**Hand-over after the visit: classroom robot for an online coding brand**

The customer sells coding kits on the web to schools and parents. They want a small wheeled robot with a tray that carries a load across the room and tips it off forwards when the pupil's program says so. Plan for 50,000 a year.

What it must do:
- Carry 0.1 kg. The usual load is the 33 mm foam ball from their kits, which should stay aboard while driving and stopping.
- Reach 0.5 m/s on a level floor and climb a 10° ramp with the load.
- Measure its own travel in steps of 1 mm or finer.
- Follow a printed line, notice obstacles ahead, take programs by radio or cable, and show pupils what it is doing.
- Run a 90-minute double lesson, then charge overnight from USB-C. Their safety file covers a 3.7 V lithium-ion supply, so stay with that.

What it must fit:
- Their carton and shelf: at most 220 mm long, 145 mm wide and 130 mm high with the tray down, and 750 g without load.
- Their construction parts: M4 holes on an 8 mm grid, M4 button-head screws, and the 2.5 mm hex key in every kit.
- Their servos, which have three-pin plugs at 2.54 mm. They want at least two spare ports.

Where it lives: indoors, on dusty floors and desks, with children from eight up. Fingers must not get into the gears. Pupils take the structure apart and rebuild it every term.

Parcels get dropped from about 1 m, and the robot has to switch on when it is unpacked. Most returns today are dead on arrival or have stripped threads, so both deserve attention.

**Design reasoning**

## What the classroom asks of it

Loaded, the robot may weigh 0.75 kg: 650 g estimated for itself, plus 100 g.

- Ramp: 0.75 × 9.81 × sin 10° = 1.3 N. With 1 N allowed for caster drag, each 32 mm radius wheel needs 2.3 × 0.032 / 2 = 0.037 N m.
- Set down on one wheel: 7.4 N on one shaft.
- Travel steps: a 64 mm tyre rolls 201 mm a turn, so at least 201 counts are needed.
- Rebuilding: threads that pupils use should be metal.

## Where the load rides, and on what

| Choice | Taken | Alternative, and why it loses |
|---|---|---|
| Tray | Above the electronics, hinged at the nose | Even a 35 mm scoop for the ball ahead of the nose: 196 + 35 = 231 mm long, limit 220 |
| Running gear | Two driven wheels, two ball casters | Four driven wheels: 650 + 2 × 50 + 2 × 28 − 20 = 786 g, limit 750 |
| Frame | Folded 2 mm aluminium | Equally stiff ABS is 2 × (69/2.3)^⅓ = 6.2 mm thick, which leaves an M4 × 8 screw 1.8 mm of thread |
| Travel sensing | Disc on the motor shaft | At one pulse a vane, a disc on the wheel shaft needs 201 vanes; at 12 mm diameter they stand under 0.2 mm apart |
| Motor supply | Stepped up to about 5 V | Straight from a cell at 3.3 V: 0.67 × 3.3/5 = 0.44 m/s, target 0.5 |

The casters reach 5.5 mm lower than the tyres, so the robot stands 3° nose up and the ball leans towards the rear rail. The tray's 8 mm holes help: a 33 mm ball in one stays until asin(4/16.5) = 14°.

## Lifting 0.1 kg from its far end

The tray is a 56 × 72 mm plate with rails on three sides and a lip, 36 mm wide and 10 mm high, at the front. The ball rolls over the lip from 69° on, a flat load slides off only beyond 93°, and the servo reaches 180°. A micro servo turns it directly through a yoke, 98 mm ahead of the axle.

The moving tray weighs about 77 g, centred 47 mm from the pivot: 0.0355 N m. A load in the middle, 44 mm out, adds 0.043 N m. A ball-sized load against the rear rail, 71.5 mm out, adds 0.070 N m. The nose-up stance moves these weights, which sit above the pivot, about 1 mm further out, so the total is about 0.08 or 0.107 N m. The servo is rated at 0.08 and stalls at 0.147 N m, so the middle uses its whole rating and the rear position overloads it briefly.

That calls for a servo rated at 0.13 N m or more, a fifth above the need because the tray's weight is an estimate; it draws more current. I also take the load off at rest: two screw heads under the level tray sit on pads on the shield cover. The servo snaps into its frame without screws. The 0.15 mm that lets it snap home also lets it rock slightly.

The upright behind it is 24 × 2 mm, with three 4.1 mm holes in a row. At stall it sees 147 / (11.7 × 2²/6) = 19 MPa, which is low against the fatigue strength of 6061-T6, about 95 MPa, as is the double that a stronger servo may bring: 75 MPa even if the holes' edges double it again.

## From 7,900 rpm to walking pace

Three stages of 10 to 34 teeth give 39.3 to 1, so the wheel turns at 201 rpm and free speed is 0.67 m/s. The motor driver limits current to 1.1 A, which gives 0.147 N m at the wheel, against the 0.037 needed.

At that torque the last mesh carries 0.147 / 0.0085 = 17 N. Over 6.8 mm of face at module 0.5, the tooth sees about 17 MPa (form factor 0.3). The middle mesh sees 18: 6.4 N over 2.9 mm at module 0.4. Whether the teeth last is still to be worked out from the plastics' fatigue strength. The cluster gears are acetal and nylon and turn on steel pins.

Two bronze bushes carry the overhung shaft. With 7.4 N on the wheel, the outer one takes 7.4 × 29.9/15.1 = 15 N, or 0.6 MPa. A closed case keeps fingers out and grease in.

Nine vanes on the motor shaft give 9 × 39.3 = 354 pulses a turn, or 0.57 mm each.

## A frame that survives every term

Deck, walls, nose and stern fold from one blank. The threads for shield and floor sensor are drawn out by 1.8 mm, so M4 gets 3.8 mm instead of 2; the nose's four spare threads stay at 2 mm, under three turns, and need such collars too. Brackets and block are tapped aluminium, the gear cases hold moulded-in brass inserts, and servo frame and yoke use nuts. The screws of the tray's horn and pivot are the exceptions: both hold in the servo's plastic.

## One cell for everything

One 18650 cell, 3.7 V and 2,500 mAh, feeds separate drive and logic converters, so a stalled wheel does not reset the program. The peak is (5.3 × 3.4 + 5 × 0.75) / 0.9 = 24 W, or 6.5 A at 3.7 V and 7.3 A at 3.3 V, where the drives are stopped. The cell is rated at 7.5 A: too close for estimated losses, and the new servo adds to it, so the software must keep wheels and servo from drawing together. Foam under the cell, a cradle over it and ribs beyond its tabs are there for the dropped parcel.

Two six-wire motor cables rise through the deck's rear opening to the shield. A four-wire bus runs from the shield to the ultrasonic unit and on to the floor sensor. The servo's three-wire lead takes one of four ports. All cable plugs are keyed.

## What each piece is made of

| Pieces | Material | Process | What it asks of the shape |
|---|---|---|---|
| Chassis | Aluminium 5052-H32 | Stamped, folded, tapped | Reliefs at bend ends |
| Tray plate, upright | Aluminium 6061-T6 | Stamped | Flat, one thickness |
| Beams, brackets, block, tray lip | Aluminium 6063-T6 | Extruded, sawn, drilled; beams also milled | Constant section |
| Shield and controller cases | PC | Moulded | Draft; windows open to the seam |
| Hubs, gear cases, sensor cases, servo frame, yoke, keys, joystick cap | ABS | Moulded | Draft, cored thick places |
| Light rings | PC | Moulded | Flange at the parting |
| Cluster and output gears, encoder disc, caster cages | Acetal; second gear PA6 | Moulded | Teeth on one side of the mould; windows above the cages' lips |
| Tyres | TPE | Moulded | Groove that strips off the core |
| Output shaft | Stainless 303 | Turned, flats milled | Steps from both ends |
| Pinion | Brass C360 | Turned, hobbed | Open tooth ends |
| Cell tabs | Nickel silver | Stamped, bent | Strip width |
| Pads and tapes | Foam | Die-cut | Flat outline |
| Boards | FR4 | Etched, soldered | Outline held by the cases |

At 50,000 a year, dies and moulds suit the repeated shapes. Motors, servo, cell, bushes, pins, caster balls, standoffs, inserts, switches, display, transducers, connectors and screws are bought.

## Building it and opening it again

1. Build the gear motors aside. Two dowels guide each cover before the gear pins meet their holes. The second pin spans 11 mm and can lean, so its hole is chamfered.
2. Bolt the nose's standoffs to the bare chassis. Fit the gear motors from below through open axle slots, then the wheels.
3. Add floor sensor, caster beam and shield, then dock the controller on its two hooks.
4. Add the nose with servo and ultrasonic unit, and screw the yoke to the servo. Last, set the tray and its lip on the yoke: two nuts go in under it from the sides, and two M4 screws from above. Swing the tray up by hand to tighten them: while it is down, the upright leaves the spanner no room.

The controller lifts off by hand. The M4 screws take the kit's key, but nuts need a 7 mm spanner, the pivot screw a 1.5 mm key, and wheels and horn a cross driver. The spanner and a cross driver come in the robot's box.

## Against the brief

| Target | Verdict |
|---|---|
| 220 × 145 × 130 mm, tray down | Met: about 196 × 129 × 113 |
| 750 g | Met on the estimate of 650 g; to be weighed |
| Tip 0.1 kg | From the tray's middle it takes the whole rating, with no margin. Missed as a rated load at the rear rail: 0.107 against 0.08 N m, though below the 0.147 stall torque |
| Ball stays aboard | Met by the sums, thanks to the lip. Without it, the ball would stay in an 8 mm hole to 9.81 × tan(14° + 3°) = 3 m/s², outside one only to 9.81 × tan 3° = 0.5, and the motors allow 2 × 0.147 / 0.032 / 0.75 = 12. A spin with the wheels, 57 mm from the middle, at 0.5 m/s also throws it forwards: 54 mm ahead of the axle, (0.5 / 0.057)² × 0.054 = 4. The 10 mm lip, its edge rounded by 0.4 mm, holds the ball to 9.81 × tan(acos(6.9/16.9) + 3°) = 25. Driving, also with a ball that rolls up to the lip from the rear rail, and tipping are to be tested |
| 0.5 m/s | Met: 0.67 free, about 0.6 with drag |
| 10° ramp | Torque met, 0.037 of 0.147 N m; grip to be tested, also on dusty floors, and so are the casters with dust in their cages |
| Steps of 1 mm | Met: 0.57 mm; gear backlash adds about as much on reversing |
| Line, obstacles, programs, display | Provided: floor sensor with four eyes, ultrasonic unit, radio, USB-C and screen; to be tested |
| 90 minutes | To be tested: 9.25 Wh × 0.9 / 1.5 h allows a 5.5 W mean |
| 3.7 V, USB-C overnight | Met: 2.5 Ah at 0.8 A is just over 3 h, plus the final taper |
| M4, 8 mm grid, 2.5 mm key | Met for the M4 screws, and for the grid on tray, rails, upright and wall fields. Missed at the chassis's ears, tails and some deck holes, which lie off the grid; other fasteners need the tools above |
| Two spare servo ports | Met as ports: three. Current is short: wheels and tray take 3.4 A of the shared 3.5 A at the peak, and more with the new servo. The shield's software must move one servo at a time, with the wheels stopped; what the others draw to hold still, also while driving, is to be tested |
| Fingers out of the gears | Met: closed cases |
| Rebuilding every term | To be tested; the horn's and pivot's screws are the weak ones, as are the nose's spare threads until they get collars. The yoke stays on the servo, and pupils take the tray off it by its M4 screws |
| 1 m parcel drop | To be tested, and that the robot switches on afterwards |
| 50,000 a year | Processes chosen for it; not costed |

Two hazards stay open. The raised tray can fall if power is lost, and there is no emergency stop, only the home button and the power switch. The new servo must let the loaded tray sink slowly without power, to spare children's fingers.

The model below doesn't have the new servo yet. Four points hold up its release:

1. Choose the servo and fit its frame and yoke to it; test its lift and its unpowered fall.
2. Write the software limit on the servos; test it and the tray's lip.
3. Draw collars on the nose's spare threads, and work out whether the gear teeth last.
4. Ask the buyer: may the off-grid holes and the extra tools stay, and are the home button and power switch enough of a stop?

design.py (build123d, millimetres) builds the pieces and their assembly, and ends with product, the parts list, where each made piece names the folder of its shop programs. Its other words: bodies: what moves as one, the first standing still; joins: how the copies of a body hold; joints: a tree, each at 0 in the pose drawn; holds_by: the pair that keeps a setting, or hand, or load; stops: copies that meet at the end of a range; couples: gears, screws, belts and cables; rolls: how it runs on the floor; cables: drawn only; order: each copy with the way it comes from, and how far; show: about six seconds of the product at work; along: threaded on before the wire is fixed; carries: the load of its use; yearly: how many are made in a year; spec: the ratings, loads, sizes and flows of such a product; drives: what moves each axis; tools: tool points with their payload. Part 1 of 3:

FILE: design.py
import math

from build123d import *


# Sizes are in the chassis's frame: origin in the middle of the axle, x to the robot's left, y to its rear.
GRID, HOLE, BIG_HOLE, M4 = 8, 4.1, 8, 4
SHEET, BEND_R = 2, 2
DRAFT, FINE_DRAFT = 1, 0.6
SHUT_OFF = 3  # the lean of a window's sides, where one half of the mould shuts on the other
ADD, CUT, KEEP = Mode.ADD, Mode.SUBTRACT, Mode.INTERSECT
SIDES = (1, -1)

# Chassis
HALF_WIDTH, DECK_Z, SKIRT_Z, NOSE_Y = 46, 18.5, -12, -82
STERN_Y, STERN_HALF = 43, 14  # 7 behind the motors' tags, which leaves room for their leads and for nuts
NOSE_HALF, NOSE_LIP = 43.5, 18
BEND_OUT, RELIEF = BEND_R + SHEET, 1
WALL_X = HALF_WIDTH - SHEET
EAR_Y, EAR_R, EAR_END_Y = -96, 12.7, -74
FIELD_Y, SPARE_Y, WALL_SLOT_Y = -60, -24, -31
TAIL_Y, TAIL_TOP, TAIL_DEPTH, TAIL_ANGLE, TAIL_HOLE = 65, 25, 24.5, 30, (61.3, 11.3)
AXLE_SLOT = 7  # open below, so that the gear motor goes in from underneath
NOSE_ROW_Z = DECK_Z - GRID
SMILE_HALF, SMILE_Z, SMILE_SAG, SMILE_WIDTH = 10.5, 1.5, 3.3, 4.4
SIDE_OPENING = (31, -12.5, 10, 29)  # x, y, width, length
MIDDLE_OPENING = (0, -56, 16, 22)
CABLE_OPENING = (0, 21, 16, 8)
COLLAR = 1.8  # drawn out round the threads that carry shield and floor sensor, to lengthen them

# Construction parts
TRAY_HOLES, UPRIGHT_HOLES, PLATE_R = (7, 9), (3, 6), 2
BEAM_HOLES, BEAM_WIDTH, BEAM_THICK, BEAM_BASE, BEAM_CROWN = 9, 12, 4, 3, 8
BEAM_LENGTH = (BEAM_HOLES - 1) * GRID + BEAM_WIDTH
BRACKET_LEG, BRACKET_THICK, BRACKET_WIDTH, BRACKET_HOLE = 16, 4, 8, 12
TRAY_LIP_LENGTH, TRAY_LIP_HEIGHT, TRAY_LIP_THICK, TRAY_LIP_REAR = 36, 10, 1.5, 6  # it fits between the front brackets, and stands behind its screws' heads
BLOCK_WIDTH, BLOCK_HEIGHT, BLOCK_LENGTH = 24, 8, 16
STANDOFF, STANDOFF_STUD, STANDOFF_BORE = 8, 6, 6.8

# Nose
UPRIGHT_Y = NOSE_Y - STANDOFF - SHEET
BLOCK_Z, FOOT_Z = NOSE_ROW_Z + GRID, NOSE_ROW_Z + 2 * GRID
EAR_SCREW_Y, EAR_SCREW_Z = EAR_Y - GRID * math.sqrt(0.5), -GRID * math.sqrt(0.5)
CROSS_Z = EAR_SCREW_Z - BRACKET_HOLE

# Casters
CASTER_X, CASTER_Z = 3 * GRID, CROSS_Z - BEAM_THICK
BALL_R, BALL_DROP, BALL_PLAY = 6, 9.8, 0.2
FLANGE_LENGTH, FLANGE_WIDTH, FLANGE_THICK, FLANGE_SEAT, HEAD_ROOM = 25, 16.6, 3, 2, 8.2
CAGE_R, CAGE_GAP, CAGE_LIP_R, CAGE_WINDOW_R, CAGE_WEB = 8.6, 5.5, 5.5, 3.7, 4.7
CAGE_THROAT_R = BALL_R + BALL_PLAY + (BALL_DROP - FLANGE_THICK) * math.tan(math.radians(SHUT_OFF))
CAGE_LIP_Z = -BALL_DROP - math.sqrt((BALL_R + BALL_PLAY) ** 2 - CAGE_LIP_R ** 2)

# Wheels
WHEEL_X, TYRE_R, TYRE_HALF, TYRE_EDGE_R, TYRE_STRETCH = 56.8, 32, 7.5, 29.3, 0.6
RIM_R, RIM_INNER_R, RIM_HALF, RIDGE_HALF, RIDGE = 28.5, 26.3, 7.4, 1.5, 0.5
WEB, HUB_FACE, HUB_HOLE, HUB_RING, HUB_NAVE, NAVE_R = 2, 4.6, 4.3, 8.4, 9.8, 4.9
HUB_WELL, HUB_SLIT_R, HUB_SLIT = 7.4, 6.1, (1.2, 2.8)

# Gear motor, in its own frame: z inward from the wall, x to the rear
PINION_TEETH, WHEEL_TEETH, FINE_MODULE, COARSE_MODULE, SHIFT = 10, 34, 0.4, 0.5, 0.3
THINNING = {PINION_TEETH: 0.025, WHEEL_TEETH: 0.075}  # together the backlash, which outlasts 0.1 on the centres
STAGE = WHEEL_TEETH / PINION_TEETH
FINE_CENTRES, COARSE_CENTRES = (m * (PINION_TEETH + WHEEL_TEETH) / 2 for m in (FINE_MODULE, COARSE_MODULE))
SECOND_ANGLE, FIRST_ANGLE = -16, 43
SECOND_AT = (COARSE_CENTRES * math.cos(math.radians(SECOND_ANGLE)), COARSE_CENTRES * math.sin(math.radians(SECOND_ANGLE)))
FIRST_AT = (SECOND_AT[0] + FINE_CENTRES * math.cos(math.radians(FIRST_ANGLE)), SECOND_AT[1] + FINE_CENTRES * math.sin(math.radians(FIRST_ANGLE)))
MOTOR_ANGLE = -math.degrees(math.asin(FIRST_AT[1] / FINE_CENTRES))
MOTOR_AT = (FIRST_AT[0] + FINE_CENTRES * math.cos(math.radians(MOTOR_ANGLE)), 0)
CASE_FRONT, CASE_REAR, CASE_HALF, CASE_HEAD_HALF, CASE_DEPTH, CASE_WALL = -14, 36.3, 12, 13.4, 8.6, 1.5
MOTOR_Z, DOME_Z, DOME_R, LOBE_R = CASE_DEPTH + CASE_WALL, 17.5, 10.9, 5.5
MOUNTS, MOUNT_BOSS, BOSS_TOP = [(-GRID, s * GRID) for s in SIDES], 10, 7.6
INSERT_D, INSERT_WAIST, INSERT_LENGTH, INSERT_BAND, KNURLS, KNURL_DEPTH = 6, 5, 6, 2, 12, 0.3
DOWELS, DOWEL, DOWEL_TIP, DOWEL_PLAY, DOWEL_FLOAT = [(30, -8.6), (-11, 0)], 2.4, 3, 0.04, 0.2  # they guide the cover before pins, journal and pinion meet
CASE_SCREWS, CASE_SEAT, CASE_POST = [(7.8, 8.3), (19, -8.3), (29.5, 8.3)], 1.9, 3.3
FIRST_Z, FIRST_FACE, FIRST_LENGTH = 2.8, 2, 5.3
SECOND_Z, SECOND_FACE, SECOND_LENGTH = 5.1, 2.9, 10.55
OUTPUT_Z, OUTPUT_FACE = 8.3, 6.8  # 0.7 under the cover's dome, which is room for the stub of its gate
PINION_Z, PINION_FACE, DISC_Z, DISC_R, DISC_HUB, VANES = 1.9, 3.5, 5.4, 6, 2.8, 9
PIN, MOTOR_SHAFT, MOTOR_LENGTH, MOTOR_FLATS, ARMATURE_D, MOTOR_SCREW_Y, END_PLAY = 1.5, 2, 32, 15.4, 13, 6, 0.15
PIN_ZS, PIN_LENGTHS, PIN_GRIP, LEAD_IN = (0, 2), (10, 16), 0.025, 0.5  # each pin is pressed into the case, and the cover carries its other end
GEAR_PLAY, MOTOR_BOSS, MOTOR_PLAY = 0.06, 6.2, 0.02  # close seats keep the fine teeth in mesh: the gears on their pins, and the motor's boss in the cover
OUTER_BUSH, INNER_BUSH, INNER_BUSH_Z = (6, 8, 4), (3, 5, 3), 15.8  # bore, outside, length
BUSH_FLANGE, BUSH_GRIP, BUSH_FLOOR = (10, 1), 0.04, 1.2
SHAFT_D, COLLAR_D, SEAT_D, JOURNAL_D = 5.95, 7, 5, 2.95
INNER_BUSH_END = INNER_BUSH_Z + INNER_BUSH[2]
SHAFT_TIP, SHAFT_END = WALL_X - WHEEL_X, INNER_BUSH_END - 0.4
WHEEL_FLAT, WHEEL_FLAT_END, SEAT_FLAT, SHAFT_THREAD = 2, -2.6, 1.55, 11.5
TAPE, TAPE_SIZE, TAPE_Z = 0.5, (12, 8), 14.6  # holds the encoder board on the motor's flat, and keeps its copper off the can
ENCODER_X, ENCODER_THICK, ENCODER_HALF, ENCODER_NECK, ENCODER_TOP = MOTOR_AT[0] + MOTOR_FLATS / 2 + TAPE, 1, 10.2, 7.5, 19
ENCODER_SOCKET_Z, LEAD_PAD = 11.5, (6, 17.6)

# Tray drive
SERVO_HALF, SERVO_HALF_THICK, SERVO_DROP, FOOT_DROP = 13.5, 6, 18, 3 * GRID
PIVOT_Y, PIVOT_Z = UPRIGHT_Y - SERVO_HALF_THICK, FOOT_Z + FOOT_DROP
FOOT_BOTTOM, FOOT_CORE_HALF, STRAP_X, STRAP_THICK = -FOOT_DROP - GRID / 2, 4, (-2.7, 8.3), 1.5
BARB_Y, BARB_Z, BARB_PLAY, STRAP_DRAFT = 3, 4.5, 0.15, 0.52  # each strap hooks into a rebate in the servo's top, with room to snap home
HORN_X, HORN_THICK, HORN_SIDE, HORN_NECK = -17, 2, 8.8, 5
YOKE_HALF, YOKE_THIN, YOKE_THICK, YOKE_BRIDGE, YOKE_HOLE_Y = 6, (13.8, 15.8), (-21.3, -14.3), (8.6, 15.6), 12
TRAY_FRONT_Y, TRAY_Z = PIVOT_Y + YOKE_HOLE_Y, PIVOT_Z + YOKE_HALF
TRAY_Y, TRAY_TOP = TRAY_FRONT_Y + 4 * GRID, TRAY_Z + SHEET
RAIL_X, RAIL_Y, RAIL_Z = 3 * GRID + BRACKET_HOLE, TRAY_Y + 4 * GRID + BRACKET_HOLE, TRAY_TOP + BRACKET_HOLE

# Shield: z from its seam, which the board straddles, so that the board locates both halves
SHIELD_Z, SHIELD_HALF, SHIELD_FRONT, SHIELD_REAR, SHIELD_WALL = 31.4, 43, -76, 29, 1.8
SHIELD_FRONT_R, SHIELD_REAR_R, SHIELD_EDGE_R, SHIELD_BOARD, BOARD_PLAY = 8, 3, 0.8, 1.6, 0.2
SHIELD_BOTTOM, SHIELD_LOW, SHIELD_TOP, DOCK_FLOOR, DOCK_Y = -4.4, 9.6, 22, 9, -6.2
SIDE_SLOPE_Y, HUMP_SLOPE_Y, SLOPE_RUN, HUMP_HALF = -62, -69.5, 11.5, 25
LEGS, LEG_SIDE, LEG_SEAT = [(s * 35, y) for y in (-68.5, 11.5) for s in SIDES], 13, 6.2
SHIELD_SCREWS = [(s * x, y) for x, y in ((16, -60), (24, 22)) for s in SIDES]
TOP_SOCKETS, TOP_PANEL = [(s * GRID, -36) for s in SIDES], 11
FRONT_RIB_X, SIDE_RIB_Y, TRIM_RIB = 29, -49, (2.2, 0.5)  # width, height
SCREW_HEAD = 2.2
RESTS, REST_TOP = [(s * 3 * GRID, RAIL_Y - BRACKET_HOLE) for s in SIDES], TRAY_Z - SCREW_HEAD - SHIELD_Z  # the level tray lies on these by two screw heads
CELL_Y, CELL_R, CELL_LENGTH, LONGEST_CELL = -17.6, 9.3, 69.3, 70  # 18650: 65.2 bare, and 69.3 with its protection and button
CELL_PAD, PAD_SQUEEZE = (66, 9, 1), 0.3  # foam that parts the cell from the board and presses it into its cradle
TAB_THICK, TAB_WIDTH, TAB_HEIGHT, TAB_FOOT, TAB_R = 0.3, 6, 13.5, 4.5, 0.5
CELL_Z = SHIELD_BOARD / 2 + CELL_PAD[2] - PAD_SQUEEZE + CELL_R
SWITCH_AT, SWITCH_SIZE, SWITCH_TRAVEL = (37, -53.2), (8, 14, 7), 3
HEADER_X, HEADER_YS, PIN_PITCH = 30, (-40.5, -31.7), 2.54
BUS_PORT_X, DC_PORT_X, MOTOR_PORT_X, PORT_INSET = -16, 14.5, 33, 2.2
SENSOR_SOCKET, MOTOR_SOCKET, SOCKET_THICK, SOCKET_DEPTH, PLUG_OUT, SOCKET_PITCH = 8.5, 11, 3.6, 5, 4, 1.25

# Controller: z from its seam
CONTROLLER_Y, CONTROLLER_HALF, CONTROLLER_BOTTOM, CONTROLLER_TOP = 11.5, 17.5, -6.2, 6.8
CONTROLLER_Z = SHIELD_Z + DOCK_FLOOR - CONTROLLER_BOTTOM
SMALL_WALL, SMALL_BOARD, SMALL_SEAT = 1.4, 1.2, -2.6
CONTROLLER_SCREWS = [(s * 38.8, t * 13.3) for s in SIDES for t in SIDES]
JOYSTICK_AT, BUTTONS, DISPLAY_AT, DISPLAY_SIZE = (31, 0), [(-29, -7), (-29, 7)], (3, 1.5), (31, 27, 4)
SPEAKER_AT, DOCK_AT, DOCK_SIZE, HOME_AT = (-18.5, 0), (0, 10.8), (18.2, 5, 8.5), (-20, 12.4)
# The pegs enter 1.7 before the connector's pins and lead them to within DOCK_FLOAT; the connector then locates, and two hooks hold
PEGS, PEG, PEG_HEIGHT, PEG_NOSE, DOCK_FLOAT, DOCK_PIN_IN = [(s * GRID, -11) for s in SIDES], 3.5, 5.4, 1.2, 0.3, 3.7
HOOK_X, HOOK_Y, HOOK_THICK, HOOK_WIDTH, HOOK_BARB = 30, -12.5, 1.6, 5, 0.6

# Ultrasonic unit: z forward from its seam, y up
EYE_X, EYE_HALF, EYE_HEIGHT, LUG_TOP, LUG_HALVES = 15.5, 28.5, 12.7, 24.2, (17.5, 12)
EYE_BACK, EYE_FACE, BARREL_Z, MESH_Z = -4, 7, 17.5, 15.4
BARREL_R, BARREL_TIP_R, BARREL_BORE_R, MESH_R, TRANSDUCER_R = 11.3, 10.7, 9.5, 6, 8
EYE_Y = UPRIGHT_Y - BLOCK_LENGTH + EYE_BACK
EYE_SCREWS = [(0, s * 7.3) for s in SIDES]
EYE_SOCKETS, SHROUD = [(-s * 22.5, 4.6) for s in SIDES], 1.6

# Floor sensor: z from its seam
FLOOR_Y, FLOOR_HALF, FLOOR_DEPTH, FLOOR_HEIGHT, FLOOR_R = -74, 37, 13, 6, 3.2
FLOOR_Z = SKIRT_Z - FLOOR_HEIGHT
FLOOR_MOUNTS, FLOOR_SCREWS, FLOOR_SEAT = [(s * GRID, 2) for s in SIDES], [(s * 31, 5) for s in SIDES], -3.4
FLOOR_EYES, FLOOR_SOCKET_X, FLOOR_SOCKET_Y = [(x, -7.5) for x in (-27, -9, 9, 27)], 20, FLOOR_DEPTH - 1.8 - SOCKET_DEPTH

TAP_PILOT, TAP_CLEAR, TAP_HEAD, TAP_BOSS = 1.7, 2.3, 4.2, 4.6  # for 2 mm thread-forming screws


# ---------------------------------------------------------------- sketches and features that many pieces share

def lean(height, draft=DRAFT):
    return abs(height) * math.tan(math.radians(draft))


def profile(corners):
    """A closed outline through (x, y) or (x, y, radius)."""
    with BuildSketch(mode=Mode.PRIVATE) as sketch:
        points = [c[:2] for c in corners]
        turning = sum(a[0] * b[1] - a[1] * b[0] for a, b in zip(points, points[1:] + points[:1]))
        Polygon(*(points if turning > 0 else points[::-1]), align=None)
        for x, y, radius in (c for c in corners if len(c) > 2 and c[2]):
            fillet(sketch.vertices().sort_by_distance((x, y, 0))[0], radius)
    return sketch.sketch


def oblong(x0, x1, y0, y1, radius=0):
    return profile([(x0, y0, radius), (x1, y0, radius), (x1, y1, radius), (x0, y1, radius)])


def patch(at, width, length, radius=0):
    return oblong(at[0] - width / 2, at[0] + width / 2, at[1] - length / 2, at[1] + length / 2, radius)


def pad(sketch, z0, z1, draft=0, mode=ADD, on=Plane.XY):
    """The sketch, laid at z0 and extruded to z1; it narrows on the way by the draft."""
    body = extrude(sketch, abs(z1 - z0), dir=(0, 0, 1), mode=Mode.PRIVATE)
    if draft:
        body = body.solid().draft([f for f in body.solid().faces() if abs(f.normal_at().Z) < 0.5], Plane.XY, draft)
    add(on.offset(z0) * (body if z1 > z0 else body.mirror(Plane.XY)), mode=mode)


def posts(points, diameter, z0, z1, draft=0, mode=ADD, on=Plane.XY):
    """Round bosses or holes of that diameter at z0, which narrow toward z1 by the draft."""
    radii = (diameter / 2, diameter / 2 - lean(z1 - z0, draft))[::1 if z1 > z0 else -1]
    with Locations(*[on * Pos(x, y, (z0 + z1) / 2) for x, y in points]):
        if draft:
            Cone(*radii, abs(z1 - z0), mode=mode)
        else:
            Cylinder(diameter / 2, abs(z1 - z0), mode=mode)


def hollow(sketch, z0, z1, radius):
    """Cuts a drafted room that is open at z0, with the corner round its floor rounded."""
    with BuildPart(mode=Mode.PRIVATE) as room:
        pad(sketch, z0, z1, DRAFT)
        fillet(room.edges().group_by(Axis.Z)[-1 if z1 > z0 else 0], radius)
    add(room.part, mode=CUT)


def lead_in(points, diameter, z, inward, size=LEAD_IN):
    """Chamfers the mouths of holes that begin at z and run that way."""
    posts(points, diameter + 2 * size, z, z + inward * (size + 0.2), 45, CUT)


def pegs(points, diameter, z0, z1, nose):
    """Drafted pegs that stand at z0, with a tapered nose of that length."""
    shoulder = z1 - math.copysign(nose, z1 - z0)
    posts(points, diameter, z0, shoulder, FINE_DRAFT)
    posts(points, diameter - 2 * lean(shoulder - z0, FINE_DRAFT), shoulder, z1, 30)


def turned(corners, mode=ADD):
    """An outline of (r, z) revolved about z."""
    revolve(Plane.XZ * profile(corners), Axis.Z, mode=mode)


def grid(columns, rows, at=(0, 0)):
    return [(at[0] + (i - (columns - 1) / 2) * GRID, at[1] + (j - (rows - 1) / 2) * GRID) for i in range(columns) for j in range(rows)]


def flatted(diameter, flat):
    """A round with one flat, toward +y."""
    with BuildSketch(mode=Mode.PRIVATE) as sketch:
        Circle(diameter / 2)
        with Locations((0, flat + diameter / 2)):
            Rectangle(diameter, diameter, mode=CUT)
    return sketch.sketch


ORIGIN = [(0, 0)]
ALONG_Y = Plane((0, 0, 0), x_dir=(1, 0, 0), z_dir=(0, -1, 0))  # sketches in (x, z); offsets run forward


# ---------------------------------------------------------------- chassis

BEND_FRONT, BEND_REAR, BEND_HALF = NOSE_Y + BEND_OUT + RELIEF, STERN_Y - BEND_OUT - RELIEF, HALF_WIDTH - BEND_OUT - RELIEF
WALL_TOP, LIP_TOP = DECK_Z - BEND_OUT, SKIRT_Z + BEND_OUT
TAIL_ROOT_Y = TAIL_Y - (TAIL_TOP - TAIL_DEPTH - SKIRT_Z) / math.tan(math.radians(TAIL_ANGLE))
TAIL_NECK_Y = TAIL_Y - (TAIL_TOP - EAR_R) / math.tan(math.radians(TAIL_ANGLE))
TAIL_STEP = (-GRID * math.cos(math.radians(TAIL_ANGLE)), -GRID * math.sin(math.radians(TAIL_ANGLE)))
TAIL_SLOT = [(TAIL_HOLE[0] + k * TAIL_STEP[0], TAIL_HOLE[1] + k * TAIL_STEP[1]) for k in (0, 2)]

# One side wall in (y, z), from the front end of its bend round to the rear end.
WALL_EDGE = [(BEND_FRONT, WALL_TOP), (BEND_FRONT, EAR_R, RELIEF), (EAR_Y - EAR_R, EAR_R, EAR_R - 0.1), (EAR_Y - EAR_R, -EAR_R, EAR_R - 0.1),
             (EAR_END_Y, -EAR_R, 2), (EAR_END_Y + 2, SKIRT_Z, 2),
             (-AXLE_SLOT / 2, SKIRT_Z, 1), *[(s * AXLE_SLOT / 2, AXLE_SLOT / 2, AXLE_SLOT / 2 - 0.1) for s in (-1, 1)], (AXLE_SLOT / 2, SKIRT_Z, 1),
             (TAIL_ROOT_Y, SKIRT_Z, 6), (TAIL_Y, TAIL_TOP - TAIL_DEPTH, 3), (TAIL_Y, TAIL_TOP, 3),
             (TAIL_NECK_Y, EAR_R, 4), (BEND_REAR, EAR_R, RELIEF), (BEND_REAR, WALL_TOP)]
WALL_HOLES = (grid(4, 3, (FIELD_Y, 0)) + [(SPARE_Y, s * GRID) for s in SIDES] + MOUNTS
              + [(EAR_Y + GRID * math.cos(k * math.pi / 4), GRID * math.sin(k * math.pi / 4)) for k in range(8)]
              + [(TAIL_HOLE[0] + k * TAIL_STEP[0], TAIL_HOLE[1] + k * TAIL_STEP[1] + s * GRID) for k in range(3) for s in SIDES if (k, s) != (2, 1)])
WALL_SLOTS = [(*TAIL_SLOT, HOLE), ((WALL_SLOT_Y - 1.5, 0), (WALL_SLOT_Y + 1.5, 0), 5)]
# Half of the nose and of the stern apron in (x, z), from the deck's bend down.
NOSE_EDGE = [(BEND_HALF, WALL_TOP), (BEND_HALF, EAR_R, RELIEF), (NOSE_HALF, EAR_R, RELIEF), (NOSE_HALF, LIP_TOP)]
STERN_EDGE = [(STERN_HALF, WALL_TOP), (STERN_HALF, SKIRT_Z, 3)]
STERN_HOLES = grid(3, 2, (0, -2))
DECK_HOLES = [(s * 3 * GRID, y) for s in SIDES for y in (-70, -32)] + grid(1, 3, (0, -GRID))
DECK_EDGE_HOLES = grid(3, 1, (0, -75.5))
NOSE_HOLES = [(s * GRID, NOSE_ROW_Z) for s in SIDES]
NOSE_THREADS = [(s * 3 * GRID, z) for s in SIDES for z in (NOSE_ROW_Z, NOSE_ROW_Z - 2 * GRID)]
LIP_THREADS = [(x, FLOOR_Y + y) for x, y in FLOOR_MOUNTS]
DECK_OPENINGS = [MIDDLE_OPENING, CABLE_OPENING] + [(s * SIDE_OPENING[0], *SIDE_OPENING[1:]) for s in SIDES]


def both_sides(edge):
    return edge + [(-x, *rest) for x, *rest in reversed(edge)]


def smile():
    with BuildSketch(mode=Mode.PRIVATE) as sketch:
        with BuildLine(mode=Mode.PRIVATE):
            arc = ThreePointArc((-SMILE_HALF, SMILE_Z), (0, SMILE_Z - SMILE_SAG), (SMILE_HALF, SMILE_Z))
        SlotArc(arc, SMILE_WIDTH)
    return sketch.sketch


def slot(start, end, width):
    with BuildSketch(mode=Mode.PRIVATE) as sketch:
        SlotCenterPoint(((start[0] + end[0]) / 2, (start[1] + end[1]) / 2), end, width)
    return sketch.sketch


def fold(centre, quadrant):
    """The section of a right-angle bend about that centre."""
    with BuildSketch(mode=Mode.PRIVATE) as sketch:
        with Locations(centre):
            Circle(BEND_OUT)
            Circle(BEND_R, mode=CUT)
            Rectangle(BEND_OUT + 1, BEND_OUT + 1, align=[Align.MIN if q > 0 else Align.MAX for q in quadrant], mode=KEEP)
    return sketch.sketch


def make_chassis():
    with BuildPart() as chassis:
        deck = [(BEND_HALF, BEND_FRONT - RELIEF), (BEND_HALF, BEND_FRONT, 0.9), (BEND_HALF + RELIEF, BEND_FRONT),
                (BEND_HALF + RELIEF, BEND_REAR), (STERN_HALF, BEND_REAR, 0.9), (STERN_HALF, BEND_REAR + RELIEF)]
        pad(profile(both_sides(deck)), DECK_Z - SHEET, DECK_Z)
        for s in SIDES:
            pad(fold((s * (HALF_WIDTH - BEND_OUT), WALL_TOP), (s, 1)), -BEND_REAR, -BEND_FRONT, on=ALONG_Y)
            pad(profile(WALL_EDGE), s * WALL_X, s * HALF_WIDTH, on=Plane.YZ)
        for y, s, edge in ((NOSE_Y, -1, NOSE_EDGE), (STERN_Y, 1, STERN_EDGE)):
            pad(fold((y - s * BEND_OUT, WALL_TOP), (s, 1)), -edge[0][0], edge[0][0], on=Plane.YZ)
            pad(profile(both_sides(edge)), -y, s * SHEET - y, on=ALONG_Y)
        pad(fold((NOSE_Y + BEND_OUT, LIP_TOP), (-1, -1)), -NOSE_HALF, NOSE_HALF, on=Plane.YZ)
        pad(profile(both_sides([(NOSE_HALF, NOSE_Y + BEND_OUT), (NOSE_HALF, NOSE_Y + NOSE_LIP, 3)])), SKIRT_Z, SKIRT_Z + SHEET)
        for s in SIDES:
            through = dict(z0=s * (WALL_X - 0.2), z1=s * (HALF_WIDTH + 1), mode=CUT, on=Plane.YZ)
            posts(WALL_HOLES, HOLE, **through)
            posts([(EAR_Y, 0)], BIG_HOLE, **through)
            for ends in WALL_SLOTS:
                pad(slot(*ends), **through)
        through = dict(z0=DECK_Z - SHEET, z1=DECK_Z, mode=CUT)
        posts(DECK_HOLES + DECK_EDGE_HOLES, HOLE, **through)
        for x, y, width, length in DECK_OPENINGS:
            pad(patch((x, y), width, length, 2), **through)
        through = dict(z0=-NOSE_Y - SHEET, z1=-NOSE_Y, mode=CUT, on=ALONG_Y)
        posts(NOSE_THREADS, M4, **through)
        posts(NOSE_HOLES, HOLE, **through)
        pad(smile(), **through)
        posts(STERN_HOLES, HOLE, -STERN_Y, SHEET - STERN_Y, mode=CUT, on=ALONG_Y)
        for threads, face, s in ((LEGS, DECK_Z, -1), (LIP_THREADS, SKIRT_Z, 1)):
            posts(threads, M4 + SHEET, face, face + s * (SHEET + COLLAR))
            posts(threads, M4, face, face + s * (SHEET + COLLAR), mode=CUT)
    return chassis.part


# ---------------------------------------------------------------- construction parts

TRAY_BIG = [(s * 2 * GRID, k * GRID) for s in SIDES for k in (-3, -1, 1, 3)] + [(0, k * GRID) for k in (-3, 0, 3)]
TRAY_SMALL = [p for p in grid(*TRAY_HOLES) if p not in TRAY_BIG]


def make_tray_plate():
    with BuildPart() as plate:
        pad(patch((0, 0), *(n * GRID for n in TRAY_HOLES), PLATE_R), 0, SHEET)
        posts(TRAY_SMALL, HOLE, 0, SHEET, mode=CUT)
        posts(TRAY_BIG, BIG_HOLE, 0, SHEET, mode=CUT)
    return plate.part


# In (y, z), from the middle of its holes: a foot under the heads of the yoke's screws, and the lip that keeps the ball aboard.
TRAY_LIP_SECTION = [(-GRID / 2, 0, 0.4), (TRAY_LIP_REAR, 0, 0.4), (TRAY_LIP_REAR, TRAY_LIP_HEIGHT, 0.4), (TRAY_LIP_REAR - TRAY_LIP_THICK, TRAY_LIP_HEIGHT, 0.4),
                    (TRAY_LIP_REAR - TRAY_LIP_THICK, TRAY_LIP_THICK, 0.4), (-GRID / 2, TRAY_LIP_THICK, 0.4)]


def make_tray_lip():
    with BuildPart() as lip:
        pad(profile(TRAY_LIP_SECTION), -TRAY_LIP_LENGTH / 2, TRAY_LIP_LENGTH / 2, on=Plane.YZ)
        posts(PAIR, HOLE, 0, TRAY_LIP_THICK, mode=CUT)
    return lip.part


def make_upright():
    with BuildPart() as plate:
        pad(patch((0, 0), *(n * GRID for n in UPRIGHT_HOLES), PLATE_R), 0, SHEET)
        posts(grid(*UPRIGHT_HOLES), HOLE, 0, SHEET, mode=CUT)
    return plate.part


BEAM_SECTION = both_sides([(BEAM_WIDTH / 2, 0, 0.4), (BEAM_WIDTH / 2, BEAM_BASE, 0.4), (BEAM_CROWN / 2, BEAM_BASE, 0.4), (BEAM_CROWN / 2, BEAM_THICK, 0.4)])


def make_beam():
    with BuildPart() as beam:
        pad(profile(BEAM_SECTION), -BEAM_LENGTH / 2, BEAM_LENGTH / 2, on=Plane.YZ)
        for s in SIDES:
            with BuildSketch() as corners:
                with Locations((s * (BEAM_LENGTH - BEAM_WIDTH) / 2, 0)):
                    Rectangle(BEAM_WIDTH, BEAM_WIDTH + 2, align=(Align.MIN if s > 0 else Align.MAX, Align.CENTER))
                    Circle(BEAM_WIDTH / 2 + 0.02, mode=CUT)
            extrude(amount=BEAM_THICK, mode=CUT)
        posts(grid(BEAM_HOLES, 1), HOLE, 0, BEAM_THICK, mode=CUT)
    return beam.part


# The origin is the corner where its two outer faces would meet.
BRACKET_SECTION = [(6, 0, 1), (BRACKET_LEG, 0, 0.6), (BRACKET_LEG, BRACKET_THICK, 0.6), (7.5, BRACKET_THICK, 1),
                   (BRACKET_THICK, 7.5, 1), (BRACKET_THICK, BRACKET_LEG, 0.6), (0, BRACKET_LEG, 0.6), (0, 6, 1)]


def make_bracket():
    with BuildPart() as bracket:
        pad(profile(BRACKET_SECTION), -BRACKET_WIDTH / 2, BRACKET_WIDTH / 2)
        posts([(BRACKET_HOLE, 0)], M4, 0, BRACKET_THICK, mode=CUT, on=Plane.YZ)
        posts([(BRACKET_HOLE, 0)], M4, 0, -BRACKET_THICK, mode=CUT, on=ALONG_Y)
    return bracket.part


BLOCK_QUARTER = [(1.7, 1.5, 0.5), (1.7, BLOCK_HEIGHT / 2, 0.4), (BLOCK_WIDTH / 2, BLOCK_HEIGHT / 2, 0.4), (BLOCK_WIDTH / 2, 2.6, 0.3), (BLOCK_WIDTH / 2 - 0.8, 2.6, 0.4)]
BLOCK_SECTION = both_sides(BLOCK_QUARTER + [(x, -y, r) for x, y, r in reversed(BLOCK_QUARTER)])
PAIR = [(s * GRID, 0) for s in SIDES]


def make_block():
    with BuildPart() as block:
        pad(profile(BLOCK_SECTION), 0, BLOCK_LENGTH)
        posts(PAIR, M4, 0, BLOCK_LENGTH, mode=CUT)
        posts([(x, BLOCK_LENGTH / 2) for x, _ in PAIR], HOLE, -BLOCK_HEIGHT, BLOCK_HEIGHT, mode=CUT, on=ALONG_Y)
    return block.part


# ---------------------------------------------------------------- casters and wheels

def cage_windows():
    """The openings above the four lips, through which the mould's tapered cores reach them."""
    with BuildSketch(mode=Mode.PRIVATE) as sketch:
        Circle(CAGE_THROAT_R)
        Circle(CAGE_WINDOW_R, mode=CUT)
        Rectangle(CAGE_WEB, 20, mode=CUT)
        Rectangle(20, CAGE_WEB, mode=CUT)
    return sketch.sketch


def make_caster_cage():
    seat_r, tip_z = BALL_R + BALL_PLAY, CAGE_LIP_Z - 1.2
    with BuildPart() as cage:
        with BuildSketch(Plane.XZ):
            with BuildLine():
                Polyline((CAGE_R - 0.15, -BALL_DROP), (CAGE_R, -FLANGE_THICK), (CAGE_THROAT_R, -FLANGE_THICK), (seat_r, -BALL_DROP))
                RadiusArc((seat_r, -BALL_DROP), (CAGE_LIP_R, CAGE_LIP_Z), seat_r)
                Polyline((CAGE_LIP_R, CAGE_LIP_Z), (seat_r, tip_z), (seat_r + 0.9, tip_z))
                RadiusArc((seat_r + 0.9, tip_z), (CAGE_R - 0.15, -BALL_DROP), -6.5)
            make_face()
        revolve(axis=Axis.Z)
        for top, arch, plane in ((-FLANGE_THICK, 0, Plane.YZ), (-FLANGE_THICK - 1, 2.6, ALONG_Y)):
            pad(profile(both_sides([(CAGE_GAP / 2, top, arch), (CAGE_GAP / 2 + 0.2, tip_z - 1)])), -10, 10, mode=CUT, on=plane)
        pad(patch((0, 0), FLANGE_LENGTH, FLANGE_WIDTH, 2), -FLANGE_THICK, 0)
        posts(PAIR, HEAD_ROOM, tip_z, -FLANGE_SEAT, FINE_DRAFT, CUT)  # seats for the screws' heads
        posts(ORIGIN, 5, -FLANGE_THICK, BALL_R - BALL_DROP + 0.03)  # the ball's thrust pad
        for s in SIDES:
            pad(slot((s * GRID, 0), (s * FLANGE_LENGTH, 0), 4.2), -FLANGE_THICK, 0, mode=CUT)
        pad(cage_windows(), -FLANGE_THICK, 0, mode=CUT)
    return cage.part


HUB_HOLES = [p for p in grid(7, 7) if 0 < math.hypot(*p) <= 3 * GRID and abs(p[0] * p[1]) < 4 * GRID ** 2]


def make_hub():
    fall = lean(RIM_HALF, FINE_DRAFT)
    with BuildPart() as hub:
        outside = [(RIM_R - fall, RIM_HALF), (RIM_R, RIDGE_HALF), (RIM_R + RIDGE, RIDGE_HALF)]
        turned([(0, WEB), (RIM_INNER_R, WEB), (RIM_INNER_R + fall, RIM_HALF, 0.4), *outside, *[(r, -z) for r, z in reversed(outside)],
                (RIM_INNER_R + 2 * fall, -RIM_HALF, 0.4), (RIM_INNER_R, 0), (NAVE_R, 0), (NAVE_R - 2 * fall, -HUB_NAVE), (0, -HUB_NAVE)])
        with BuildSketch(Plane.XY.offset(WEB)) as lattice:
            with Locations(*HUB_HOLES):
                Circle(HUB_RING / 2)
            Circle(5.6)
            cusps = [v for v in lattice.vertices() if 7 < math.hypot(v.X, v.Y) and sum(abs(math.dist((v.X, v.Y), p) - HUB_RING / 2) < 1e-3 for p in HUB_HOLES) == 2]
            fillet(cusps, 0.5)
            Circle(RIM_INNER_R + 0.6, mode=KEEP)
            Circle(7.5)
        extrude(amount=HUB_FACE - WEB)
        posts(HUB_HOLES, HUB_HOLE, HUB_FACE, 0, FINE_DRAFT, CUT)
        posts(ORIGIN, HUB_WELL, HUB_FACE, WEB, FINE_DRAFT, CUT)
        lead_in(ORIGIN, HUB_WELL, HUB_FACE, -1)
        for turn in range(45, 360, 90):
            pad(Rot(0, 0, turn) * patch((HUB_SLIT_R, 0), *HUB_SLIT, 0.5), HUB_FACE, WEB, FINE_DRAFT, CUT)
        posts(ORIGIN, 2.7, 0, WEB, mode=CUT)
        pad(flatted(SHAFT_D + 0.03, WHEEL_FLAT + 0.02), 0, -HUB_NAVE, -FINE_DRAFT, CUT)
        posts(ORIGIN, SHAFT_D + 1.05, -HUB_NAVE, 1 - HUB_NAVE, 45, CUT)
    return hub.part


def make_tyre():
    bore = RIM_R - TYRE_STRETCH
    inside = [(TYRE_EDGE_R, TYRE_HALF), (bore - lean(RIM_HALF, FINE_DRAFT), TYRE_HALF), (bore, RIDGE_HALF), (bore + RIDGE, RIDGE_HALF)]
    with BuildPart() as tyre:
        with BuildSketch(Plane.XZ):
            with BuildLine():
                Polyline(*inside, *[(r, -z) for r, z in reversed(inside)])
                ThreePointArc((TYRE_EDGE_R, -TYRE_HALF), (TYRE_R, 0), (TYRE_EDGE_R, TYRE_HALF))
            make_face()
        revolve(axis=Axis.Z)
    return tyre.part


# ---------------------------------------------------------------- gear motor

def teeth(module, count, shift):
    """A spur gear of 20 degrees, with the middle of a tooth on +x."""
    pressure, pitch = math.radians(20), module * count / 2
    base, tip, root = pitch * math.cos(pressure), pitch + module * (1 + shift), pitch - module * (1.25 - shift)
    start = max(base, root)

    def point(radius, tooth, side):
        roll = math.acos(min(base / radius, 1))
        half = (module * (math.pi / 2 + 2 * shift * math.tan(pressure)) - THINNING[count]) / (2 * pitch) + math.tan(pressure) - pressure - math.tan(roll) + roll
        angle = 2 * math.pi * tooth / count + side * half
        return radius * math.cos(angle), radius * math.sin(angle)

    with BuildSketch(mode=Mode.PRIVATE) as sketch:
        with BuildLine():
            for k in range(count):
                for side in SIDES:
                    ThreePointArc(*[point(r, k, side) for r in (start, (start + tip) / 2, tip)])
                Line(point(tip, k, -1), point(tip, k, 1))
                gap = [point(root, k, 1), point(root, k + 1, -1)]
                Polyline(*([point(start, k, 1), *gap, point(start, k + 1, -1)] if start > root else gap))
        make_face()
    return sketch.sketch


def wheel_turn(line, pinion_turn):
    """The angle at which a wheel meshes with a pinion that stands at its own angle, along that line from the wheel."""
    return line + 180 / WHEEL_TEETH - (pinion_turn - line - 180) / STAGE


FIRST_TURN = wheel_turn(MOTOR_ANGLE, 0)
SECOND_TURN = wheel_turn(FIRST_ANGLE, FIRST_TURN)
OUTPUT_TURN = wheel_turn(SECOND_ANGLE, SECOND_TURN)


def make_cluster(module, face, length):
    with BuildPart() as gear:
        pad(teeth(FINE_MODULE, WHEEL_TEETH, -SHIFT), 0, face)
        pad(teeth(module, PINION_TEETH, SHIFT), face, length)
        posts(ORIGIN, PIN + GEAR_PLAY, 0, length, mode=CUT)
    return gear.part


def make_first_gear():
    return make_cluster(FINE_MODULE, FIRST_FACE, FIRST_LENGTH)


def make_second_gear():
    return make_cluster(COARSE_MODULE, SECOND_FACE, SECOND_LENGTH)


def make_output_gear():
    with BuildPart() as gear:
        pad(Rot(0, 0, OUTPUT_TURN) * teeth(COARSE_MODULE, WHEEL_TEETH, -SHIFT), 0, OUTPUT_FACE)
        for z0, z1 in ((0, 2.4), (OUTPUT_FACE, OUTPUT_FACE - 2.4)):
            turned([(4.4, z0), (6.3, z0), (6.1, z1), (4.6, z1)], CUT)
        pad(flatted(SEAT_D - 0.04, SEAT_FLAT), 0, OUTPUT_FACE, mode=CUT)
    return gear.part


def make_pinion():
    with BuildPart() as pinion:
        pad(teeth(FINE_MODULE, PINION_TEETH, SHIFT), 0, PINION_FACE)
        posts(ORIGIN, MOTOR_SHAFT, 0, PINION_FACE, mode=CUT)
    return pinion.part


def make_encoder_disc():
    with BuildPart() as disc:
        with BuildSketch():
            Circle(DISC_R)
            with PolarLocations(DISC_R - 0.5, VANES, 180 / VANES):
                Rectangle(3, math.pi * (DISC_R - 1) / VANES, mode=CUT)
        extrude(amount=1)
        posts(ORIGIN, 4.4, 1, DISC_HUB)
        posts(ORIGIN, MOTOR_SHAFT - 0.04, 0, DISC_HUB, mode=CUT)
    return disc.part


SHAFT_EDGE = [(SHAFT_D / 2 - 0.3, SHAFT_TIP), (SHAFT_D / 2, SHAFT_TIP + 0.3), (SHAFT_D / 2, OUTER_BUSH[2] + END_PLAY), (COLLAR_D / 2, OUTER_BUSH[2] + END_PLAY),
              (COLLAR_D / 2, OUTPUT_Z), (SEAT_D / 2, OUTPUT_Z), (SEAT_D / 2, INNER_BUSH_Z - END_PLAY - 0.2), (SEAT_D / 2 - 0.2, INNER_BUSH_Z - END_PLAY),
              (JOURNAL_D / 2, INNER_BUSH_Z - END_PLAY), (JOURNAL_D / 2, SHAFT_END - 0.3), (JOURNAL_D / 2 - 0.3, SHAFT_END)]
SHAFT_DRILL, SHAFT_DRILLED = 2.05, SHAFT_THREAD + 1.5


def make_output_shaft():
    with BuildPart() as shaft:
        bore = [(0, SHAFT_DRILLED + 0.6), (SHAFT_DRILL / 2, SHAFT_DRILLED), (SHAFT_DRILL / 2, SHAFT_THREAD), (1.25, SHAFT_THREAD), (1.25, 0)]
        turned(SHAFT_EDGE + [(0, SHAFT_END)] + [(r, SHAFT_TIP + z) for r, z in bore])
        pad(oblong(-3, 3, WHEEL_FLAT, 3), SHAFT_TIP, WHEEL_FLAT_END, mode=CUT)
        pad(oblong(-3, 3, SEAT_FLAT, 3), OUTPUT_Z, INNER_BUSH_Z, mode=CUT)
    return shaft.part


def case_outline(inset=0):
    """Wider at its head, round the inserts."""
    head, half = CASE_HEAD_HALF - inset, CASE_HALF - inset
    side = [(CASE_FRONT + inset, head, 5.4 - inset), (-5 - inset / 6, head, 3 - inset), (-1 - inset / 6, half, 3 + inset), (CASE_REAR - inset, half, max(2 - inset, 0.4))]
    return profile(side + [(x, -y, r) for x, y, r in reversed(side)])


def insert_body():
    """Two knurled bands with a waist between them, so that it can neither turn nor pull out."""
    radii = (INSERT_D / 2, INSERT_D / 2 - KNURL_DEPTH)
    knurl = profile([(radii[k % 2] * math.cos(k * math.pi / KNURLS), radii[k % 2] * math.sin(k * math.pi / KNURLS)) for k in range(2 * KNURLS)])
    with BuildPart(mode=Mode.PRIVATE) as body:
        posts(ORIGIN, INSERT_WAIST, 0, INSERT_LENGTH)
        for z in (0, INSERT_LENGTH - INSERT_BAND):
            pad(knurl, z, z + INSERT_BAND)
    return body.part


def make_gear_case():
    with BuildPart() as case:
        pad(case_outline(), CASE_DEPTH, 0, FINE_DRAFT)
        pad(case_outline(CASE_WALL), CASE_DEPTH, CASE_WALL, FINE_DRAFT, CUT)
        posts([SECOND_AT], 5.5, CASE_WALL, SECOND_Z - END_PLAY, DRAFT)
        posts([FIRST_AT], 14.6, SECOND_Z, FIRST_Z - 0.4, FINE_DRAFT, CUT)  # room for the first gear
        posts([FIRST_AT], 4.5, CASE_WALL, FIRST_Z - END_PLAY)
        posts(ORIGIN, OUTER_BUSH[1] + 3.6, CASE_WALL, OUTER_BUSH[2] - BUSH_FLANGE[1])
        posts(MOUNTS, MOUNT_BOSS, CASE_WALL, BOSS_TOP, FINE_DRAFT)
        pad(oblong(CASE_FRONT + 1, -GRID, -GRID, GRID), CASE_WALL, BOSS_TOP, FINE_DRAFT)
        posts(DOWELS[:1], DOWEL + 2.6, CASE_WALL, BOSS_TOP, FINE_DRAFT)
        posts(CASE_SCREWS, 5.6, CASE_WALL, CASE_POST)
        for s in SIDES:  # ribs that steady the encoder board's lower end
            pad(oblong(ENCODER_X - 1.7, ENCODER_X - 0.15, s * 8.4, s * 11), CASE_WALL, CASE_POST + 1, FINE_DRAFT)
        chamfer([e for e in case.edges().filter_by(Axis.Y) if abs(e.center().Z - CASE_POST - 1) < 0.01 and e.center().X > ENCODER_X - 0.5], LEAD_IN)
        posts(ORIGIN, OUTER_BUSH[1] - BUSH_GRIP, 0, OUTER_BUSH[2], mode=CUT)
        with Locations(*MOUNTS):
            add(insert_body(), mode=CUT)
        posts(MOUNTS, 4.4, INSERT_LENGTH, BOSS_TOP, mode=CUT)
        for centre, z in zip((FIRST_AT, SECOND_AT), PIN_ZS):
            posts([centre], PIN - PIN_GRIP, z, SECOND_Z, mode=CUT)
        # The first pin centres the cover; the dowels keep it from turning, in slots that point at that pin
        bore = DOWEL + DOWEL_PLAY
        for x, y in DOWELS:
            toward = math.degrees(math.atan2(FIRST_AT[1] - y, FIRST_AT[0] - x))
            pad(Pos(x, y) * Rot(0, 0, toward) * slot((-DOWEL_FLOAT, 0), (DOWEL_FLOAT, 0), bore), BOSS_TOP, CASE_WALL, FINE_DRAFT, CUT)
        lead_in(DOWELS, bore, BOSS_TOP, -1, 0.4)
        posts(CASE_SCREWS, TAP_HEAD - 0.2, 0, CASE_SEAT, mode=CUT)
        posts(CASE_SCREWS, TAP_CLEAR, 0, CASE_POST, mode=CUT)
    return case.part


def dome_outline(inset=0):
    """Round the output gear, with a lobe blended on for the second gear's pinion."""
    with BuildSketch(mode=Mode.PRIVATE) as sketch:
        Circle(DOME_R - inset)
        add(slot((0, 0), SECOND_AT, 2 * (LOBE_R - inset)))
        fillet([v for v in sketch.vertices() if v.X > 0 and abs(math.hypot(v.X, v.Y) - DOME_R + inset) < 1e-3], 1 + inset)
    return sketch.sketch


def make_gear_cover():
    with BuildPart() as cover:
        pad(case_outline(), CASE_DEPTH, MOTOR_Z)
        pad(dome_outline(), MOTOR_Z, DOME_Z, DRAFT)
        fillet(cover.edges().group_by(Axis.Z)[-1], 1.5 * CASE_WALL)
        fillet(cover.faces().filter_by(Plane.XY).sort_by(Axis.Z)[1].inner_wires()[0].edges(), CASE_WALL / 2)
        posts(ORIGIN, INNER_BUSH[1] + 3, DOME_Z, INNER_BUSH_END + BUSH_FLOOR)
        posts([SECOND_AT], 4, DOME_Z, INNER_BUSH_END + 0.4)
        pegs(DOWELS, DOWEL, CASE_DEPTH, DOWEL_TIP, 0.8)
        posts(CASE_SCREWS, 4.2, CASE_DEPTH, CASE_POST, FINE_DRAFT)
        hollow(dome_outline(CASE_WALL), CASE_DEPTH, INNER_BUSH_Z, CASE_WALL / 2)
        posts([FIRST_AT], 4, FIRST_Z + FIRST_LENGTH + END_PLAY, CASE_DEPTH)
        posts(ORIGIN, INNER_BUSH[1] - BUSH_GRIP / 2, INNER_BUSH_Z, INNER_BUSH_END, mode=CUT)  # its floor takes a push on the wheel
        for centre, z, length, mouth in zip((FIRST_AT, SECOND_AT), PIN_ZS, PIN_LENGTHS, (FIRST_Z + FIRST_LENGTH + END_PLAY, INNER_BUSH_Z)):
            posts([centre], PIN + 0.04, mouth, z + length + END_PLAY, mode=CUT)
            lead_in([centre], PIN + 0.04, mouth, 1)
        posts([MOTOR_AT], MOTOR_BOSS + MOTOR_PLAY, CASE_DEPTH, MOTOR_Z, mode=CUT)
        lead_in([MOTOR_AT], MOTOR_BOSS + MOTOR_PLAY, MOTOR_Z, -1)
        posts([(MOTOR_AT[0], s * MOTOR_SCREW_Y) for s in SIDES], 2.2, CASE_DEPTH, MOTOR_Z, mode=CUT)
        posts(CASE_SCREWS, TAP_PILOT, CASE_POST, CASE_DEPTH + 0.4, FINE_DRAFT, CUT)
        pad(oblong(ENCODER_X - 0.1, CASE_REAR + 1, -ENCODER_NECK - 0.2, ENCODER_NECK + 0.2), CASE_DEPTH, MOTOR_Z, mode=CUT)
    return cover.part


ENCODER_EDGE = both_sides([(ENCODER_HALF, CASE_WALL + 0.05), (ENCODER_HALF, CASE_DEPTH - 0.05), (ENCODER_NECK, CASE_DEPTH - 0.05), (ENCODER_NECK, ENCODER_TOP)])


def make_encoder_board():
    with BuildPart() as board:
        pad(profile(ENCODER_EDGE), 0, ENCODER_THICK)
    return board.part


def make_encoder_tape():
    with BuildPart() as tape:
        pad(patch((0, 0), *TAPE_SIZE, 1), 0, TAPE)
    return tape.part


def make_light_gate():
    with BuildPart() as gate:
        pad(patch((0, 0), 4, 5), 0, 4)
        pad(patch((0, 0), 4, 2), 1.6, 4, mode=CUT)
    return gate.part


def make_motor():
    """Size 180: 20.4 across, 15.4 over the flats."""
    with BuildPart() as motor:
        with BuildSketch():
            Circle(10.2)
            Rectangle(MOTOR_FLATS, 22, mode=KEEP)
        extrude(amount=MOTOR_LENGTH)
        chamfer(motor.edges().group_by(Axis.Z)[-1], 0.6)
        posts(ORIGIN, MOTOR_BOSS, -CASE_WALL, MOTOR_LENGTH + 1.2)
        for s in SIDES:
            pad(patch((7.9, s * 3), 1.2, 0.4), MOTOR_LENGTH - 4, MOTOR_LENGTH - 2)  # solder tags
        posts(ORIGIN, MOTOR_SHAFT + 0.04, -CASE_WALL, MOTOR_LENGTH, mode=CUT)
        posts(ORIGIN, ARMATURE_D + 0.6, 3.6, MOTOR_LENGTH - 2, mode=CUT)
        posts([(0, s * MOTOR_SCREW_Y) for s in SIDES], 2, 0, 3.2, mode=CUT)
    return motor.part


def make_rotor():
    """Shaft, armature and commutator; the shaft's end is knurled for pinion and disc."""
    tip = PINION_Z - MOTOR_Z
    with BuildPart() as rotor:
        posts(ORIGIN, MOTOR_SHAFT, tip, MOTOR_LENGTH - 0.05)
        posts(ORIGIN, MOTOR_SHAFT + 0.015, tip, tip + PINION_FACE + DISC_HUB)
        posts(ORIGIN, ARMATURE_D, 3.7, MOTOR_LENGTH - 7)
        posts(ORIGIN, 4.5, MOTOR_LENGTH - 7, MOTOR_LENGTH - 2.1)
    return rotor.part


def make_bush(bore, outside, length, flange=None):
    with BuildPart() as bush:
        turned([(bore / 2, 0.2), (bore / 2 + 0.2, 0), (outside / 2 - 0.3, 0), (outside / 2, 0.3), (outside / 2, length - 0.3), (outside / 2 - 0.3, length), (bore / 2, length)])
        if flange:
            posts(ORIGIN, flange[0], length - flange[1], length)
            posts(ORIGIN, bore, 0, length, mode=CUT)
    return bush.part


def make_pin(diameter, length):
    with BuildPart() as pin:
        posts(ORIGIN, diameter, 0, length)
        chamfer(pin.edges().filter_by(GeomType.CIRCLE), diameter / 10)
    return pin.part


# ---------------------------------------------------------------- tray drive; origins on the pivot

SERVO_WAIST, SERVO_DECK, SERVO_MOTOR_Z, SERVO_LEAD, CORE = SERVO_HALF_THICK - STRAP_THICK - 0.05, (-5, -4), -8.6, (2, -15), 0.8

def make_servo():
    """It has no ears: its case is waisted for the frame's straps."""
    with BuildPart() as servo:
        pad(oblong(-SERVO_HALF_THICK, SERVO_HALF_THICK, -SERVO_DROP, SERVO_HALF_THICK, 0.9), -SERVO_HALF, SERVO_HALF, on=Plane.YZ)
        chamfer([e for k in (0, -1) for e in servo.edges().group_by(Axis.X)[k]], 0.4)
        for s in SIDES:
            pad(oblong(STRAP_X[0] - 0.1, STRAP_X[1] + 0.1, s * SERVO_WAIST, s * 7), -SERVO_DROP, SERVO_HALF_THICK, mode=CUT)
            pad(oblong(STRAP_X[0] - 0.1, FOOT_CORE_HALF, s * (BARB_Y - 0.1), s * 7), BARB_Z - BARB_PLAY, SERVO_HALF_THICK, mode=CUT)
            pad(patch((-8, s * SERVO_HALF_THICK), 0.4, 0.6), -SERVO_DROP, SERVO_HALF_THICK, mode=CUT)  # seam of the gear cap
            pad(patch((STRAP_X[1] + 0.4, s * SERVO_HALF_THICK), 1.4, 2), -2.7, 0, mode=CUT)  # latch window of the end cap
        cap_screws = [(s * 4.6, z) for s in SIDES for z in (4.6, 1.4 - SERVO_DROP)]
        posts(cap_screws, 1.9, SERVO_HALF - 0.8, SERVO_HALF, mode=CUT, on=Plane.YZ)
        posts(cap_screws, 1.5, SERVO_HALF - 0.8, SERVO_HALF - 0.2, on=Plane.YZ)
        posts(ORIGIN, 5, SERVO_HALF, YOKE_THIN[0] - 0.1, on=Plane.YZ)
        posts(ORIGIN, 2, 7.5, YOKE_THIN[0], mode=CUT, on=Plane.YZ)
        posts(ORIGIN, HORN_NECK + 0.06, -SERVO_HALF, -12, mode=CUT, on=Plane.YZ)
        pad(oblong(-4.8, 4.8, -14, 4.8, 1), -12.3, SERVO_DECK[0], mode=CUT, on=Plane.YZ)
        pad(oblong(-3.6, 3.6, -12.7, 3.7, 0.6), SERVO_DECK[1], 7, mode=CUT, on=Plane.YZ)
        pad(oblong(-3.6, 3.6, -16.8, -3, 0.6), 3, 12.3, mode=CUT, on=Plane.YZ)
        posts([(0, 0), (0, SERVO_MOTOR_Z - 1.5)], 2, *SERVO_DECK, mode=CUT, on=Plane.YZ)
        pad(patch(SERVO_LEAD, CORE + 0.4, 3 * CORE + 0.4, 0.4), 12, SERVO_HALF, mode=CUT, on=Plane.YZ)
    return servo.part


def make_servo_motor():
    with BuildPart() as motor:
        posts([(0, SERVO_MOTOR_Z)], 8, SERVO_DECK[1], 8.5, on=Plane.YZ)
        pad(patch((0, SERVO_MOTOR_Z), 7, 9), SERVO_DECK[1], 8.5, mode=KEEP, on=Plane.YZ)
    return motor.part


def make_servo_gears():
    with BuildPart() as gears:
        posts([(0, -7)], 1, -12.3, SERVO_DECK[0], on=Plane.YZ)
        for diameter, x0, x1 in ((4.6, -11.8, -9), (9, -9, -8), (3.4, -8, -6.8), (9, -6.8, -5.8)):
            posts([(0, -7)], diameter, x0, x1, on=Plane.YZ)
    return gears.part


def make_servo_board():
    """With the potentiometer behind the output."""
    with BuildPart() as board:
        pad(patch((0, 0), 7, 7, 1), SERVO_DECK[1], 0, on=Plane.YZ)
        pad(oblong(0, 6, 2.9, 3.5), -4.4, 3)
        pad(oblong(5, 10.5, 2.9, 3.5), -4.4, -3.2)
        pad(oblong(9.5, 10.5, -3.5, 3.5), -16.5, -3.2)
    return board.part


def make_servo_horn():
    with BuildPart() as horn:
        posts(ORIGIN, HORN_NECK, HORN_X, -12, on=Plane.YZ)
        posts(ORIGIN, 9, -12.25, -9.4, on=Plane.YZ)
        posts(ORIGIN, 3, -9.4, SERVO_DECK[0] - 0.05, on=Plane.YZ)
        pad(patch((0, 0), HORN_SIDE, HORN_SIDE, 0.8), HORN_X - HORN_THICK, HORN_X, on=Plane.YZ)
        posts(ORIGIN, 1.6, HORN_X - HORN_THICK, -SERVO_HALF, mode=CUT, on=Plane.YZ)
    return horn.part


FOOT_HOLES, FOOT_HOLE = [(x, -FOOT_DROP) for x, _ in PAIR], 4.4


def foot_outline():
    flare = lean(GRID / 2, FINE_DRAFT)  # the foot has its full thickness at the screws
    return patch((0, 0), 2 * SERVO_HALF, 2 * (SERVO_HALF_THICK + flare), 0.6)


def foot_window():
    """The opening between the screws, through which the mould's core reaches up to the barbs."""
    return patch((0, 0), 2 * (FOOT_CORE_HALF + 0.2), 2 * (SERVO_HALF_THICK - STRAP_THICK + lean(BARB_Z - FOOT_BOTTOM, STRAP_DRAFT)))


def barb_span():
    """In (x, z): the strip of each strap that carries its barb. It narrows from the foot upward, as the core does."""
    x0, x1, run = STRAP_X[0] + 0.2, FOOT_CORE_HALF, lean(SERVO_DROP + SERVO_HALF_THICK, SHUT_OFF)
    return profile([(x0, -SERVO_DROP), (x1, -SERVO_DROP), (x1 - run, SERVO_HALF_THICK), (x0 + run, SERVO_HALF_THICK)])


def barb_room():
    """The room under the barbs, down through the foot."""
    with BuildPart(mode=Mode.PRIVATE) as room:
        pad(foot_window(), FOOT_BOTTOM, BARB_Z, STRAP_DRAFT)
        pad(barb_span() + oblong(-SERVO_HALF, SERVO_HALF, FOOT_BOTTOM, -SERVO_DROP), -GRID, GRID, mode=KEEP, on=ALONG_Y)
    return room.part
